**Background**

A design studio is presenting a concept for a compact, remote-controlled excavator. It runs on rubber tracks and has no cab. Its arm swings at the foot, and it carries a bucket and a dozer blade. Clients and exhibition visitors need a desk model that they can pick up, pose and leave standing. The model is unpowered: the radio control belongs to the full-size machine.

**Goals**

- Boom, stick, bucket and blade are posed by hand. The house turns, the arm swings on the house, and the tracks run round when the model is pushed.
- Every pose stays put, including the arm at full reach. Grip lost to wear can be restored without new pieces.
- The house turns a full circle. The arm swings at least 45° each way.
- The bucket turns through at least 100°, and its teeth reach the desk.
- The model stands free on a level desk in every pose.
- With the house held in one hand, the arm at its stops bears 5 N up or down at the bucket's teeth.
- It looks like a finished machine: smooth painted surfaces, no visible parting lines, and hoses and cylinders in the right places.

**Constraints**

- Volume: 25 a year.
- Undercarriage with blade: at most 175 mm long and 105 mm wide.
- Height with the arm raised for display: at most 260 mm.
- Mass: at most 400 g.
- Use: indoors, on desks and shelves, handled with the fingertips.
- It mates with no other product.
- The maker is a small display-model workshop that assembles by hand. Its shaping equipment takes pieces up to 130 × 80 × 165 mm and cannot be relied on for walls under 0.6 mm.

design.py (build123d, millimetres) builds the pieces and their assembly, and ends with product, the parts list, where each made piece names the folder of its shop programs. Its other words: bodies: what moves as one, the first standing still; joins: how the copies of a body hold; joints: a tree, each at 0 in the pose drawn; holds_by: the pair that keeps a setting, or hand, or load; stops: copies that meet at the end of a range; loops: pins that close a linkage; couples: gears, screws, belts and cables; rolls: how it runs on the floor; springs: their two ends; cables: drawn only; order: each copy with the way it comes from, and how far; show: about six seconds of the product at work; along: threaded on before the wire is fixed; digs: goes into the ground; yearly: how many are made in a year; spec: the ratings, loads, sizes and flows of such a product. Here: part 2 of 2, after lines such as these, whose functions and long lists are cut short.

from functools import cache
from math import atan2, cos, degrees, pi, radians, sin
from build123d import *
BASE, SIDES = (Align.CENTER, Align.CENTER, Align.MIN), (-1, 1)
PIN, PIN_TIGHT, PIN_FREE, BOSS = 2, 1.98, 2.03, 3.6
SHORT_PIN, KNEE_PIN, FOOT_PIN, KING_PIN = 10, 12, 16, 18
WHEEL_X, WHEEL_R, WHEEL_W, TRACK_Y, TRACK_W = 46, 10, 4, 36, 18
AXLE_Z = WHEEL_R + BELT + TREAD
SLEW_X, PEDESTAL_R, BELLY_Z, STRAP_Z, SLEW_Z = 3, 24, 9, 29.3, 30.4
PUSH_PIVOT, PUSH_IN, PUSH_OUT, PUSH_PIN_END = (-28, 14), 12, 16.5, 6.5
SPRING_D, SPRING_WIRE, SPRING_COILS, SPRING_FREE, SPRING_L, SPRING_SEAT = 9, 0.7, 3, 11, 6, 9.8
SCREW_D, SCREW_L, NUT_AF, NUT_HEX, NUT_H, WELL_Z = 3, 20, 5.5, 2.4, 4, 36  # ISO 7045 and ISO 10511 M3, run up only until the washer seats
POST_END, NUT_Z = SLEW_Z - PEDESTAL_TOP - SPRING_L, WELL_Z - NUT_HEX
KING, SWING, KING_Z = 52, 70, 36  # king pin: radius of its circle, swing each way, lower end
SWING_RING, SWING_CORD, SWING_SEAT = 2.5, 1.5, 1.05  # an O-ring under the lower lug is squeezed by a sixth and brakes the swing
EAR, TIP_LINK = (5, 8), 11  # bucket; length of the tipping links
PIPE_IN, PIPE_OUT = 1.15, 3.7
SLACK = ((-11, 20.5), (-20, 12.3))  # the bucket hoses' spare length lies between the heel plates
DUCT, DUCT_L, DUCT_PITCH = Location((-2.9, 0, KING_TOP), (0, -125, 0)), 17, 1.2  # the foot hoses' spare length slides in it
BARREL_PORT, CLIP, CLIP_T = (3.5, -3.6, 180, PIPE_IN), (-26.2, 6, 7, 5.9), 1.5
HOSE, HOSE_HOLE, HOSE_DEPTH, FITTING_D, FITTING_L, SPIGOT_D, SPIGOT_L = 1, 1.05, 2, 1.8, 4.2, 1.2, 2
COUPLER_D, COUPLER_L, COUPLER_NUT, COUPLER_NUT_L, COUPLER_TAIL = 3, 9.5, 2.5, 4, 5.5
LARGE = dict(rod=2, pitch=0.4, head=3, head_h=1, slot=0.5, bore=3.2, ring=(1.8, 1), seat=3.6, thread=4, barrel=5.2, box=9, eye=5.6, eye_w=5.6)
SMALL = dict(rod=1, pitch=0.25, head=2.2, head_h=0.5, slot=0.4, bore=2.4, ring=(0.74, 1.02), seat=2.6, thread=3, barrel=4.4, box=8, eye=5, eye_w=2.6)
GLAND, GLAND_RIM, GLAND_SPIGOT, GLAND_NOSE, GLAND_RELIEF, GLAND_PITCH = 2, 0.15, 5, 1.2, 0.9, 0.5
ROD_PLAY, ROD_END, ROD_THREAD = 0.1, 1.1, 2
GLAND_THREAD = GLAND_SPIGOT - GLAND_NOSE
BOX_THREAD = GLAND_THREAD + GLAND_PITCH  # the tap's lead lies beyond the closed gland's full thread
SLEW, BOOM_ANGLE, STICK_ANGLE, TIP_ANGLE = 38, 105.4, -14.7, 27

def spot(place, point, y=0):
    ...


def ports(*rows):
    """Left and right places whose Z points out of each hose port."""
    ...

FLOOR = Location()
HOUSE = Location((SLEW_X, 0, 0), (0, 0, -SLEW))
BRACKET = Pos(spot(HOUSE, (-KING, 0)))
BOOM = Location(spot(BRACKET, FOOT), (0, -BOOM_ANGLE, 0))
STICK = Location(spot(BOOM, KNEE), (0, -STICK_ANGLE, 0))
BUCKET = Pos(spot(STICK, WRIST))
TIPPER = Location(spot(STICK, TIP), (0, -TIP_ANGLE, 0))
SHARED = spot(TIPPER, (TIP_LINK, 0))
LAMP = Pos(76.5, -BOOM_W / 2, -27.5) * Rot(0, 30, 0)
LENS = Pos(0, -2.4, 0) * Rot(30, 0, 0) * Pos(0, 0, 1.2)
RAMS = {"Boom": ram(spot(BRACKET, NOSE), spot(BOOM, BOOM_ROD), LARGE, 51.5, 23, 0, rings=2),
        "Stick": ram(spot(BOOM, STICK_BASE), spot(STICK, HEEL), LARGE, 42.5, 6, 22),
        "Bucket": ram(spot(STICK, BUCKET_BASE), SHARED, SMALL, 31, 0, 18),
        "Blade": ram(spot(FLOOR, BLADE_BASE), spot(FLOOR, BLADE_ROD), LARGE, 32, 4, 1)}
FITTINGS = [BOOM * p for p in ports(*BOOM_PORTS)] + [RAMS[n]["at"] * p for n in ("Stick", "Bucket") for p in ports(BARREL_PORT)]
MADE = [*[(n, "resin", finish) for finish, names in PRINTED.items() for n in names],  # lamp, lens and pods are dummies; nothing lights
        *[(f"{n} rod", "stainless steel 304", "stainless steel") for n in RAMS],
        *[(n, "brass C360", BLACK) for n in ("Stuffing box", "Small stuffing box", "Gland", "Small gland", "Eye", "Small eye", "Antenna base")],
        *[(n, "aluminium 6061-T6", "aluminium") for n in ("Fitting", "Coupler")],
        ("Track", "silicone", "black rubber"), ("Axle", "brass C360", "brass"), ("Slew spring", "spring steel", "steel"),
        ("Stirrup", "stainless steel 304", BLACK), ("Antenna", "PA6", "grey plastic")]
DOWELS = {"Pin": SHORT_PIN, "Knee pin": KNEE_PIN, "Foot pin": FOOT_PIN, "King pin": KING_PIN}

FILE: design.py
# NBR, 70 Shore A; the small one is AS568-001
O_RINGS = {"Rod O-ring": LARGE["ring"], "Small O-ring": SMALL["ring"], "Swing O-ring": (SWING_RING, SWING_CORD)}
UP, DOWN, LEFT, RIGHT, AHEAD, ASTERN = [0, 0, 1], [0, 0, -1], [0, -1, 0], [0, 1, 0], [-1, 0, 0], [1, 0, 0]
TAILWARD = Vector(cos(radians(SLEW)), -sin(radians(SLEW)))

KIT = {"Boom": ("Eye-1", "Stuffing box-1", "Rod O-ring-4", "Rod O-ring-1", "Gland-1"),
       "Stick": ("Eye-2", "Stuffing box-2", "Rod O-ring-2", "Gland-2"), "Blade": ("Eye-3", "Stuffing box-3", "Rod O-ring-3", "Gland-3"),
       "Bucket": ("Small eye-1", "Small stuffing box-1", "Small O-ring-1", "Small gland-1")}
BASE_PINS = {"Boom": "Pin-1", "Stick": "Pin-3", "Blade": "Pin-5", "Bucket": "Pin-7"}
CARRIES = {"Boom": ("bracket", "boom"), "Stick": ("boom", "stick"), "Bucket": ("stick", "tipper"), "Blade": ("frame", "blade")}
FITTED = [(f"Fitting-{k}", host) for k, host in enumerate(["Boom-1"] * 10 + ["Stick barrel-1"] * 2 + ["Bucket barrel-1"] * 2, 1)]
PINNED_IN = ["Bracket-1", "Boom-1", "Boom-1", "Stick-1", "Centre frame-1", "Push frame-1", "Stick-1", "Tipping link-1", "Tipping link-1",
             "Centre frame-1", "Centre frame-1", "Left track frame-1", "Right track frame-1"]
TRACK_SIDES = ((1, "Left", -1), (2, "Right", 1))


def copies(name, *numbers):
    return [f"{name}-{n}" for n in numbers]


def hinge(name, on, at, axis=LEFT, **more):
    return {"name": name, "type": "hinge", "on": on, "moves": name, "at": at, "axis": axis, **more}


def put(names, way, travel=30):
    return {"put": names if isinstance(names, list) else [names], "from": way, "travel": travel}


def heading(place):
    return Plane(place).z_dir


def mouth(body, place, length=FITTING_L, sense=1):
    """Where a hose enters a fitting."""
    return [body, place.position + heading(place) * (length - HOSE_DEPTH / 2), heading(place) * sense]


def hoses(k, s):
    """The five hoses of one side."""
    coupler, port, duct = STICK * ports(CLIP)[k], FITTINGS[k::2], BRACKET * DUCT
    return [[mouth("boom", port[0]), ["stick", spot(STICK, (-4, 16.5), s * PIPE_IN), spot(STICK, (-5, 17.3)) - spot(STICK, (-4, 16.5))],
             *[["stick", spot(STICK, bend, s * PIPE_IN), -Plane(STICK).x_dir] for bend in SLACK], mouth("Bucket barrel", port[6], sense=-1)],
            [mouth("boom", port[1]), ["stick", spot(STICK, (1, 14), s * CLIP[3]), spot(STICK, (0, 13.8)) - spot(STICK, (1, 14))],
             mouth("stick", coupler, COUPLER_TAIL, -1)],
            [mouth("boom", port[2]), ["boom", spot(BOOM, (57, -49.5), s * PIPE_IN), spot(BOOM, (1, -0.25)) - BOOM.position],
             mouth("Stick barrel", port[5], sense=-1)],
            *[[mouth("boom", start), *[["bracket", spot(duct, (0, depth), s * lane * DUCT_PITCH), heading(duct)] for depth in (0, DUCT_L - 2)]]
              for start, lane in ((port[3], 1.5), (port[4], 0.5))]]


def fittings(*numbers):
    return [put(f"Fitting-{k + 1}", heading(FITTINGS[k]), 5) for k in numbers]


def cylinder_steps(name):
    way, (eye, *front) = RAMS[name]["way"], KIT[name]
    return {"group": f"{name} cylinder", "steps": [{"put": [f"{name} barrel-1"]}, *[put(c, way, 15) for c in front],
                                                   put(f"{name} rod-1", -way, 70), put(eye, way, 10)]}


def thread(male, d, pitch, way, start, end):
    return [{"male": male, "d": d, "pitch": pitch, "from": start * Vector(way), "to": end * Vector(way)}]


THREADS = {f"{n} rod": thread(True, r["rod"], r["pitch"], AHEAD, 0, ROD_THREAD) for n, r in RAMS.items()}
for r, box, gland, eye in ((LARGE, "Stuffing box", "Gland", "Eye"), (SMALL, "Small stuffing box", "Small gland", "Small eye")):
    THREADS |= {box: thread(False, r["thread"], GLAND_PITCH, DOWN, 0, BOX_THREAD),
                gland: thread(True, r["thread"], GLAND_PITCH, UP, GLAND_RELIEF, GLAND_THREAD),
                eye: thread(False, r["rod"], r["pitch"], AHEAD, r["eye"] / 2, PIN / 2)}

product = {
    "name": "Excavator concept model",
    "yearly": 25,
    "pieces": {**{n: {"folder": n.lower().replace(" ", "_"), "material": m, "finish": f, "threads": THREADS.get(n, [])} for n, m, f in MADE},
               **{n: {"bought": f"ORING {bore}x{cord}", "material": "rubber NBR"} for n, (bore, cord) in O_RINGS.items()},
               **{n: {"bought": f"ISO2338 {PIN}x{length}", "finish": "blackened steel"} for n, length in DOWELS.items()},
               "Bucket pin": {"bought": f"ISO2338 {PIN}x{SHORT_PIN}"},
               "Slew screw": {"bought": f"ISO7045 M3x{SCREW_L}"},
               "Slew nut": {"bought": "ISO10511 M3"},
               "Slew washer": {"bought": "penny washer 3.2 x 12 x 1", "material": "steel", "finish": "zinc steel", "grams": 0.8}},
    "bodies": {"frame": ["Centre frame-1"],
               "house": ["Deck-1", "Counterweight-1", "Engine cover-1", "Grille-1", "Pod-1", "Pod-2", "Antenna base-1", "Antenna-1",
                         "Stirrup-1", "Stirrup-2", "Slew washer-1", "Slew screw-1", "Slew nut-1", "Swing O-ring-1"],
               "bracket": ["Bracket-1", "King pin-1", "Foot pin-1", "Pin-1"],
               "boom": ["Boom-1", "Lamp-1", "Lens-1", "Knee pin-1", "Pin-2", "Pin-3", *copies("Fitting", *range(1, 11))],
               "stick": ["Stick-1", "Pin-4", "Pin-7", "Coupler-1", "Coupler-2"],
               "bucket": ["Bucket-1", "Bucket pin-1", "Bucket pin-2"],
               "tipper": ["Tipping link-1", "Tipping link-2", "Pin-8", "Pin-9"],
               "link": ["Bucket link-1"],
               "blade": ["Push frame-1", "Blade-1", "Pin-6"],
               **{f"{n} barrel": [f"{n} barrel-1", *KIT[n][1:], *[c for c, host in FITTED if host == f"{n} barrel-1"]] for n in RAMS},
               **{f"{n} rod": [f"{n} rod-1", KIT[n][0]] for n in RAMS},
               **{f"{side} sprocket": [f"Sprocket-{k}", f"Axle-{k}"] for k, side, s in TRACK_SIDES},
               **{f"{side} idler": [f"Idler-{k}"] for k, side, s in TRACK_SIDES}},
    "joins": [[a, b, "glue"] for a, b in [
        ("Left track frame-1", "Centre frame-1"), ("Right track frame-1", "Centre frame-1"), ("Rear cover-1", "Centre frame-1"),
        ("Blade-1", "Push frame-1"), ("Slew nut-1", "Deck-1"),
        ("Counterweight-1", "Deck-1"), ("Engine cover-1", "Deck-1"), ("Grille-1", "Engine cover-1"),
        ("Stirrup-1", "Engine cover-1"), ("Stirrup-2", "Engine cover-1"), ("Pod-1", "Stirrup-1"), ("Pod-2", "Stirrup-2"),
        ("Antenna base-1", "Grille-1"), ("Antenna base-1", "Engine cover-1"),
        ("Antenna-1", "Antenna base-1"), ("Lamp-1", "Boom-1"), ("Lens-1", "Lamp-1"),
        ("Coupler-1", "Stick-1"), ("Coupler-2", "Stick-1"), *FITTED, *[(KIT[n][1], f"{n} barrel-1") for n in RAMS]]
              ] + [[a, b, "press"] for a, b in [
        ("Axle-1", "Sprocket-1"), ("Axle-2", "Sprocket-2"), ("King pin-1", "Bracket-1"), ("Foot pin-1", "Bracket-1"), ("Knee pin-1", "Boom-1"),
        ("Bucket pin-1", "Bucket-1"), ("Bucket pin-2", "Bucket-1"), ("Pin-8", "Tipping link-2"), ("Pin-9", "Tipping link-2"),
        *[(f"Pin-{k}", host) for k, host in enumerate(PINNED_IN, 1)]]],
    "joints": [hinge("house", "frame", HOUSE.position, UP, holds_by=["Deck-1", "Centre frame-1"]),
               hinge("bracket", "house", spot(BRACKET, (0, 45)), UP, range=[-SWING - SLEW, SWING - SLEW], holds_by=["Swing O-ring-1", "Bracket-1"]),
               hinge("boom", "bracket", BOOM.position), hinge("stick", "boom", STICK.position), hinge("bucket", "stick", BUCKET.position),
               hinge("tipper", "stick", TIPPER.position), hinge("link", "tipper", SHARED), hinge("blade", "frame", spot(FLOOR, PUSH_PIVOT)),
               *[hinge(f"{n} barrel", CARRIES[n][0], r["base"]) for n, r in RAMS.items()],
               *[{"name": f"{n} rod", "type": "slide", "on": f"{n} barrel", "moves": f"{n} rod", "at": r["end"], "axis": r["way"],
                  "range": r["range"], "holds_by": [KIT[n][2], f"{n} rod-1"]} for n, r in RAMS.items()],
               *[hinge(f"{side} {wheel}", "frame", [x, s * TRACK_Y, AXLE_Z])
                 for k, side, s in TRACK_SIDES for wheel, x in (("sprocket", WHEEL_X), ("idler", -WHEEL_X))]],
    "loops": [*[{"between": [f"{n} rod", CARRIES[n][1]], "at": r["end"], "axis": LEFT} for n, r in RAMS.items()],
              {"between": ["link", "bucket"], "at": spot(BUCKET, EAR), "axis": LEFT}],
    "stops": [*[{"joint": "bracket", "at": s * SWING - SLEW, "between": ["Bracket-1", "Deck-1"]} for s in SIDES],
              *[{"joint": f"{n} rod", "at": at, "between": [f"{n} rod-1", stop]}
                for n, r in RAMS.items() for at, stop in zip(r["range"], (BASE_PINS[n], f"{n} barrel-1"))]],
    "springs": [{"copy": "Slew spring-1", "from": ["house", [SLEW_X, 0, POST_END]], "to": ["frame", [SLEW_X, 0, POST_END + SPRING_L]]}],
    "couples": [{"follows": f"{side} idler", "drive": f"{side} sprocket", "between": [f"Idler-{k}", f"Sprocket-{k}"],
                 "belt": f"Track-{k}"} for k, side, s in TRACK_SIDES],
    "rolls": {"along": AHEAD, "wheels": [[f"{side} sprocket", f"Sprocket-{k}"] for k, side, s in TRACK_SIDES]},
    "cables": [{"d": HOSE, "finish": "black rubber", "through": run} for k, s in enumerate(SIDES) for run in hoses(k, s)],
    # What can go below the tracks: over a table's edge, or by lifting the model's front
    "digs": ["Blade-1", "Push frame-1", "Bucket-1", "Bucket link-1", "Stick-1", "Bucket barrel-1", "Bucket rod-1", *KIT["Bucket"],
             *copies("Bucket pin", 1, 2), *copies("Tipping link", 1, 2), *copies("Pin", 7, 8, 9), *copies("Coupler", 1, 2),
             *copies("Fitting", 13, 14)],

    "order": [*[cylinder_steps(n) for n in RAMS],
              {"put": ["Centre frame-1"]}, put("Rear cover-1", ASTERN, 50), put("Push frame-1", AHEAD), put("Pin-10", LEFT),
              put("Pin-11", RIGHT), put("Blade-1", AHEAD),
              put("@Blade cylinder", UP), put(["Pin-5", "Pin-6"], LEFT),
              *[step for k, side, s in TRACK_SIDES for step in (
                  {"group": f"{side} side", "steps": [{"put": [f"{side} track frame-1"]}, put(f"Idler-{k}", AHEAD), put(f"Sprocket-{k}", [0, s, 0]),
                                                      put([f"Pin-{11 + k}", f"Axle-{k}"], [0, -s, 0])]},
                  put(f"@{side} side", [0, s, 0]), put(f"Track-{k}", [0, s, 0]))],
              {"group": "deck", "steps": [{"put": ["Deck-1"]}, put("Slew nut-1", UP), put("Swing O-ring-1", DOWN)]},
              put("@deck", UP), put("Slew spring-1", DOWN), put("Slew washer-1", DOWN), put("Slew screw-1", DOWN),
              put("Bracket-1", -TAILWARD), put("King pin-1", UP),
              put("Engine cover-1", UP), put("Counterweight-1", TAILWARD, 40), put("Grille-1", TAILWARD),
              put(["Stirrup-1", "Stirrup-2", "Antenna base-1"], UP), put(["Pod-1", "Pod-2", "Antenna-1"], UP),
              {"group": "boom", "steps": [{"put": ["Boom-1"]}, put("Lamp-1", LEFT), put("Lens-1", heading(BOOM * LAMP * LENS), 10),
                                          *fittings(*range(10))]},
              put("@boom", UP), put("Foot pin-1", RIGHT), put("@Boom cylinder", AHEAD), put(["Pin-1", "Pin-2"], RIGHT),
              put("Stick-1", UP), put("Knee pin-1", RIGHT), put(["Coupler-1", "Coupler-2"], -heading(STICK * ports(CLIP)[0]), 10),
              put("@Stick cylinder", [0.8, 0, 0.6]), put(["Pin-3", "Pin-4"], RIGHT), *fittings(10, 11),
              put("@Bucket cylinder", UP), put("Pin-7", RIGHT), *fittings(12, 13),
              put("Bucket link-1", UP), put("Tipping link-1", LEFT), put("Tipping link-2", RIGHT), put(["Pin-8", "Pin-9"], RIGHT),
              put("Bucket-1", AHEAD), put(["Bucket pin-1", "Bucket pin-2"], RIGHT)],
    "show": [{"move": {"Blade rod": -4, "Boom rod": -10, "Stick rod": 4}, "seconds": 1.3},
             {"move": {"Stick rod": 17, "Bucket rod": 16}, "seconds": 1.3},
             {"move": {"Boom rod": -2, "house": 38, "bracket": -38, "roll": 40}, "seconds": 1.3}, {"move": {"house": 110}, "seconds": 1},
             {"move": {"Stick rod": 4, "Bucket rod": 0}, "seconds": 1.1}],
    # A display model, posed with the fingertips: with the house held in the other hand, the arm bears 5 N at the teeth against its stops
    "spec": {"size": [None, None, 230], "grams": 310,
             "loads": [{"on": "Bucket-1", "newtons": 5, "way": way, "at": spot(BUCKET, (-28, 18.5))} for way in (UP, DOWN)]},
}
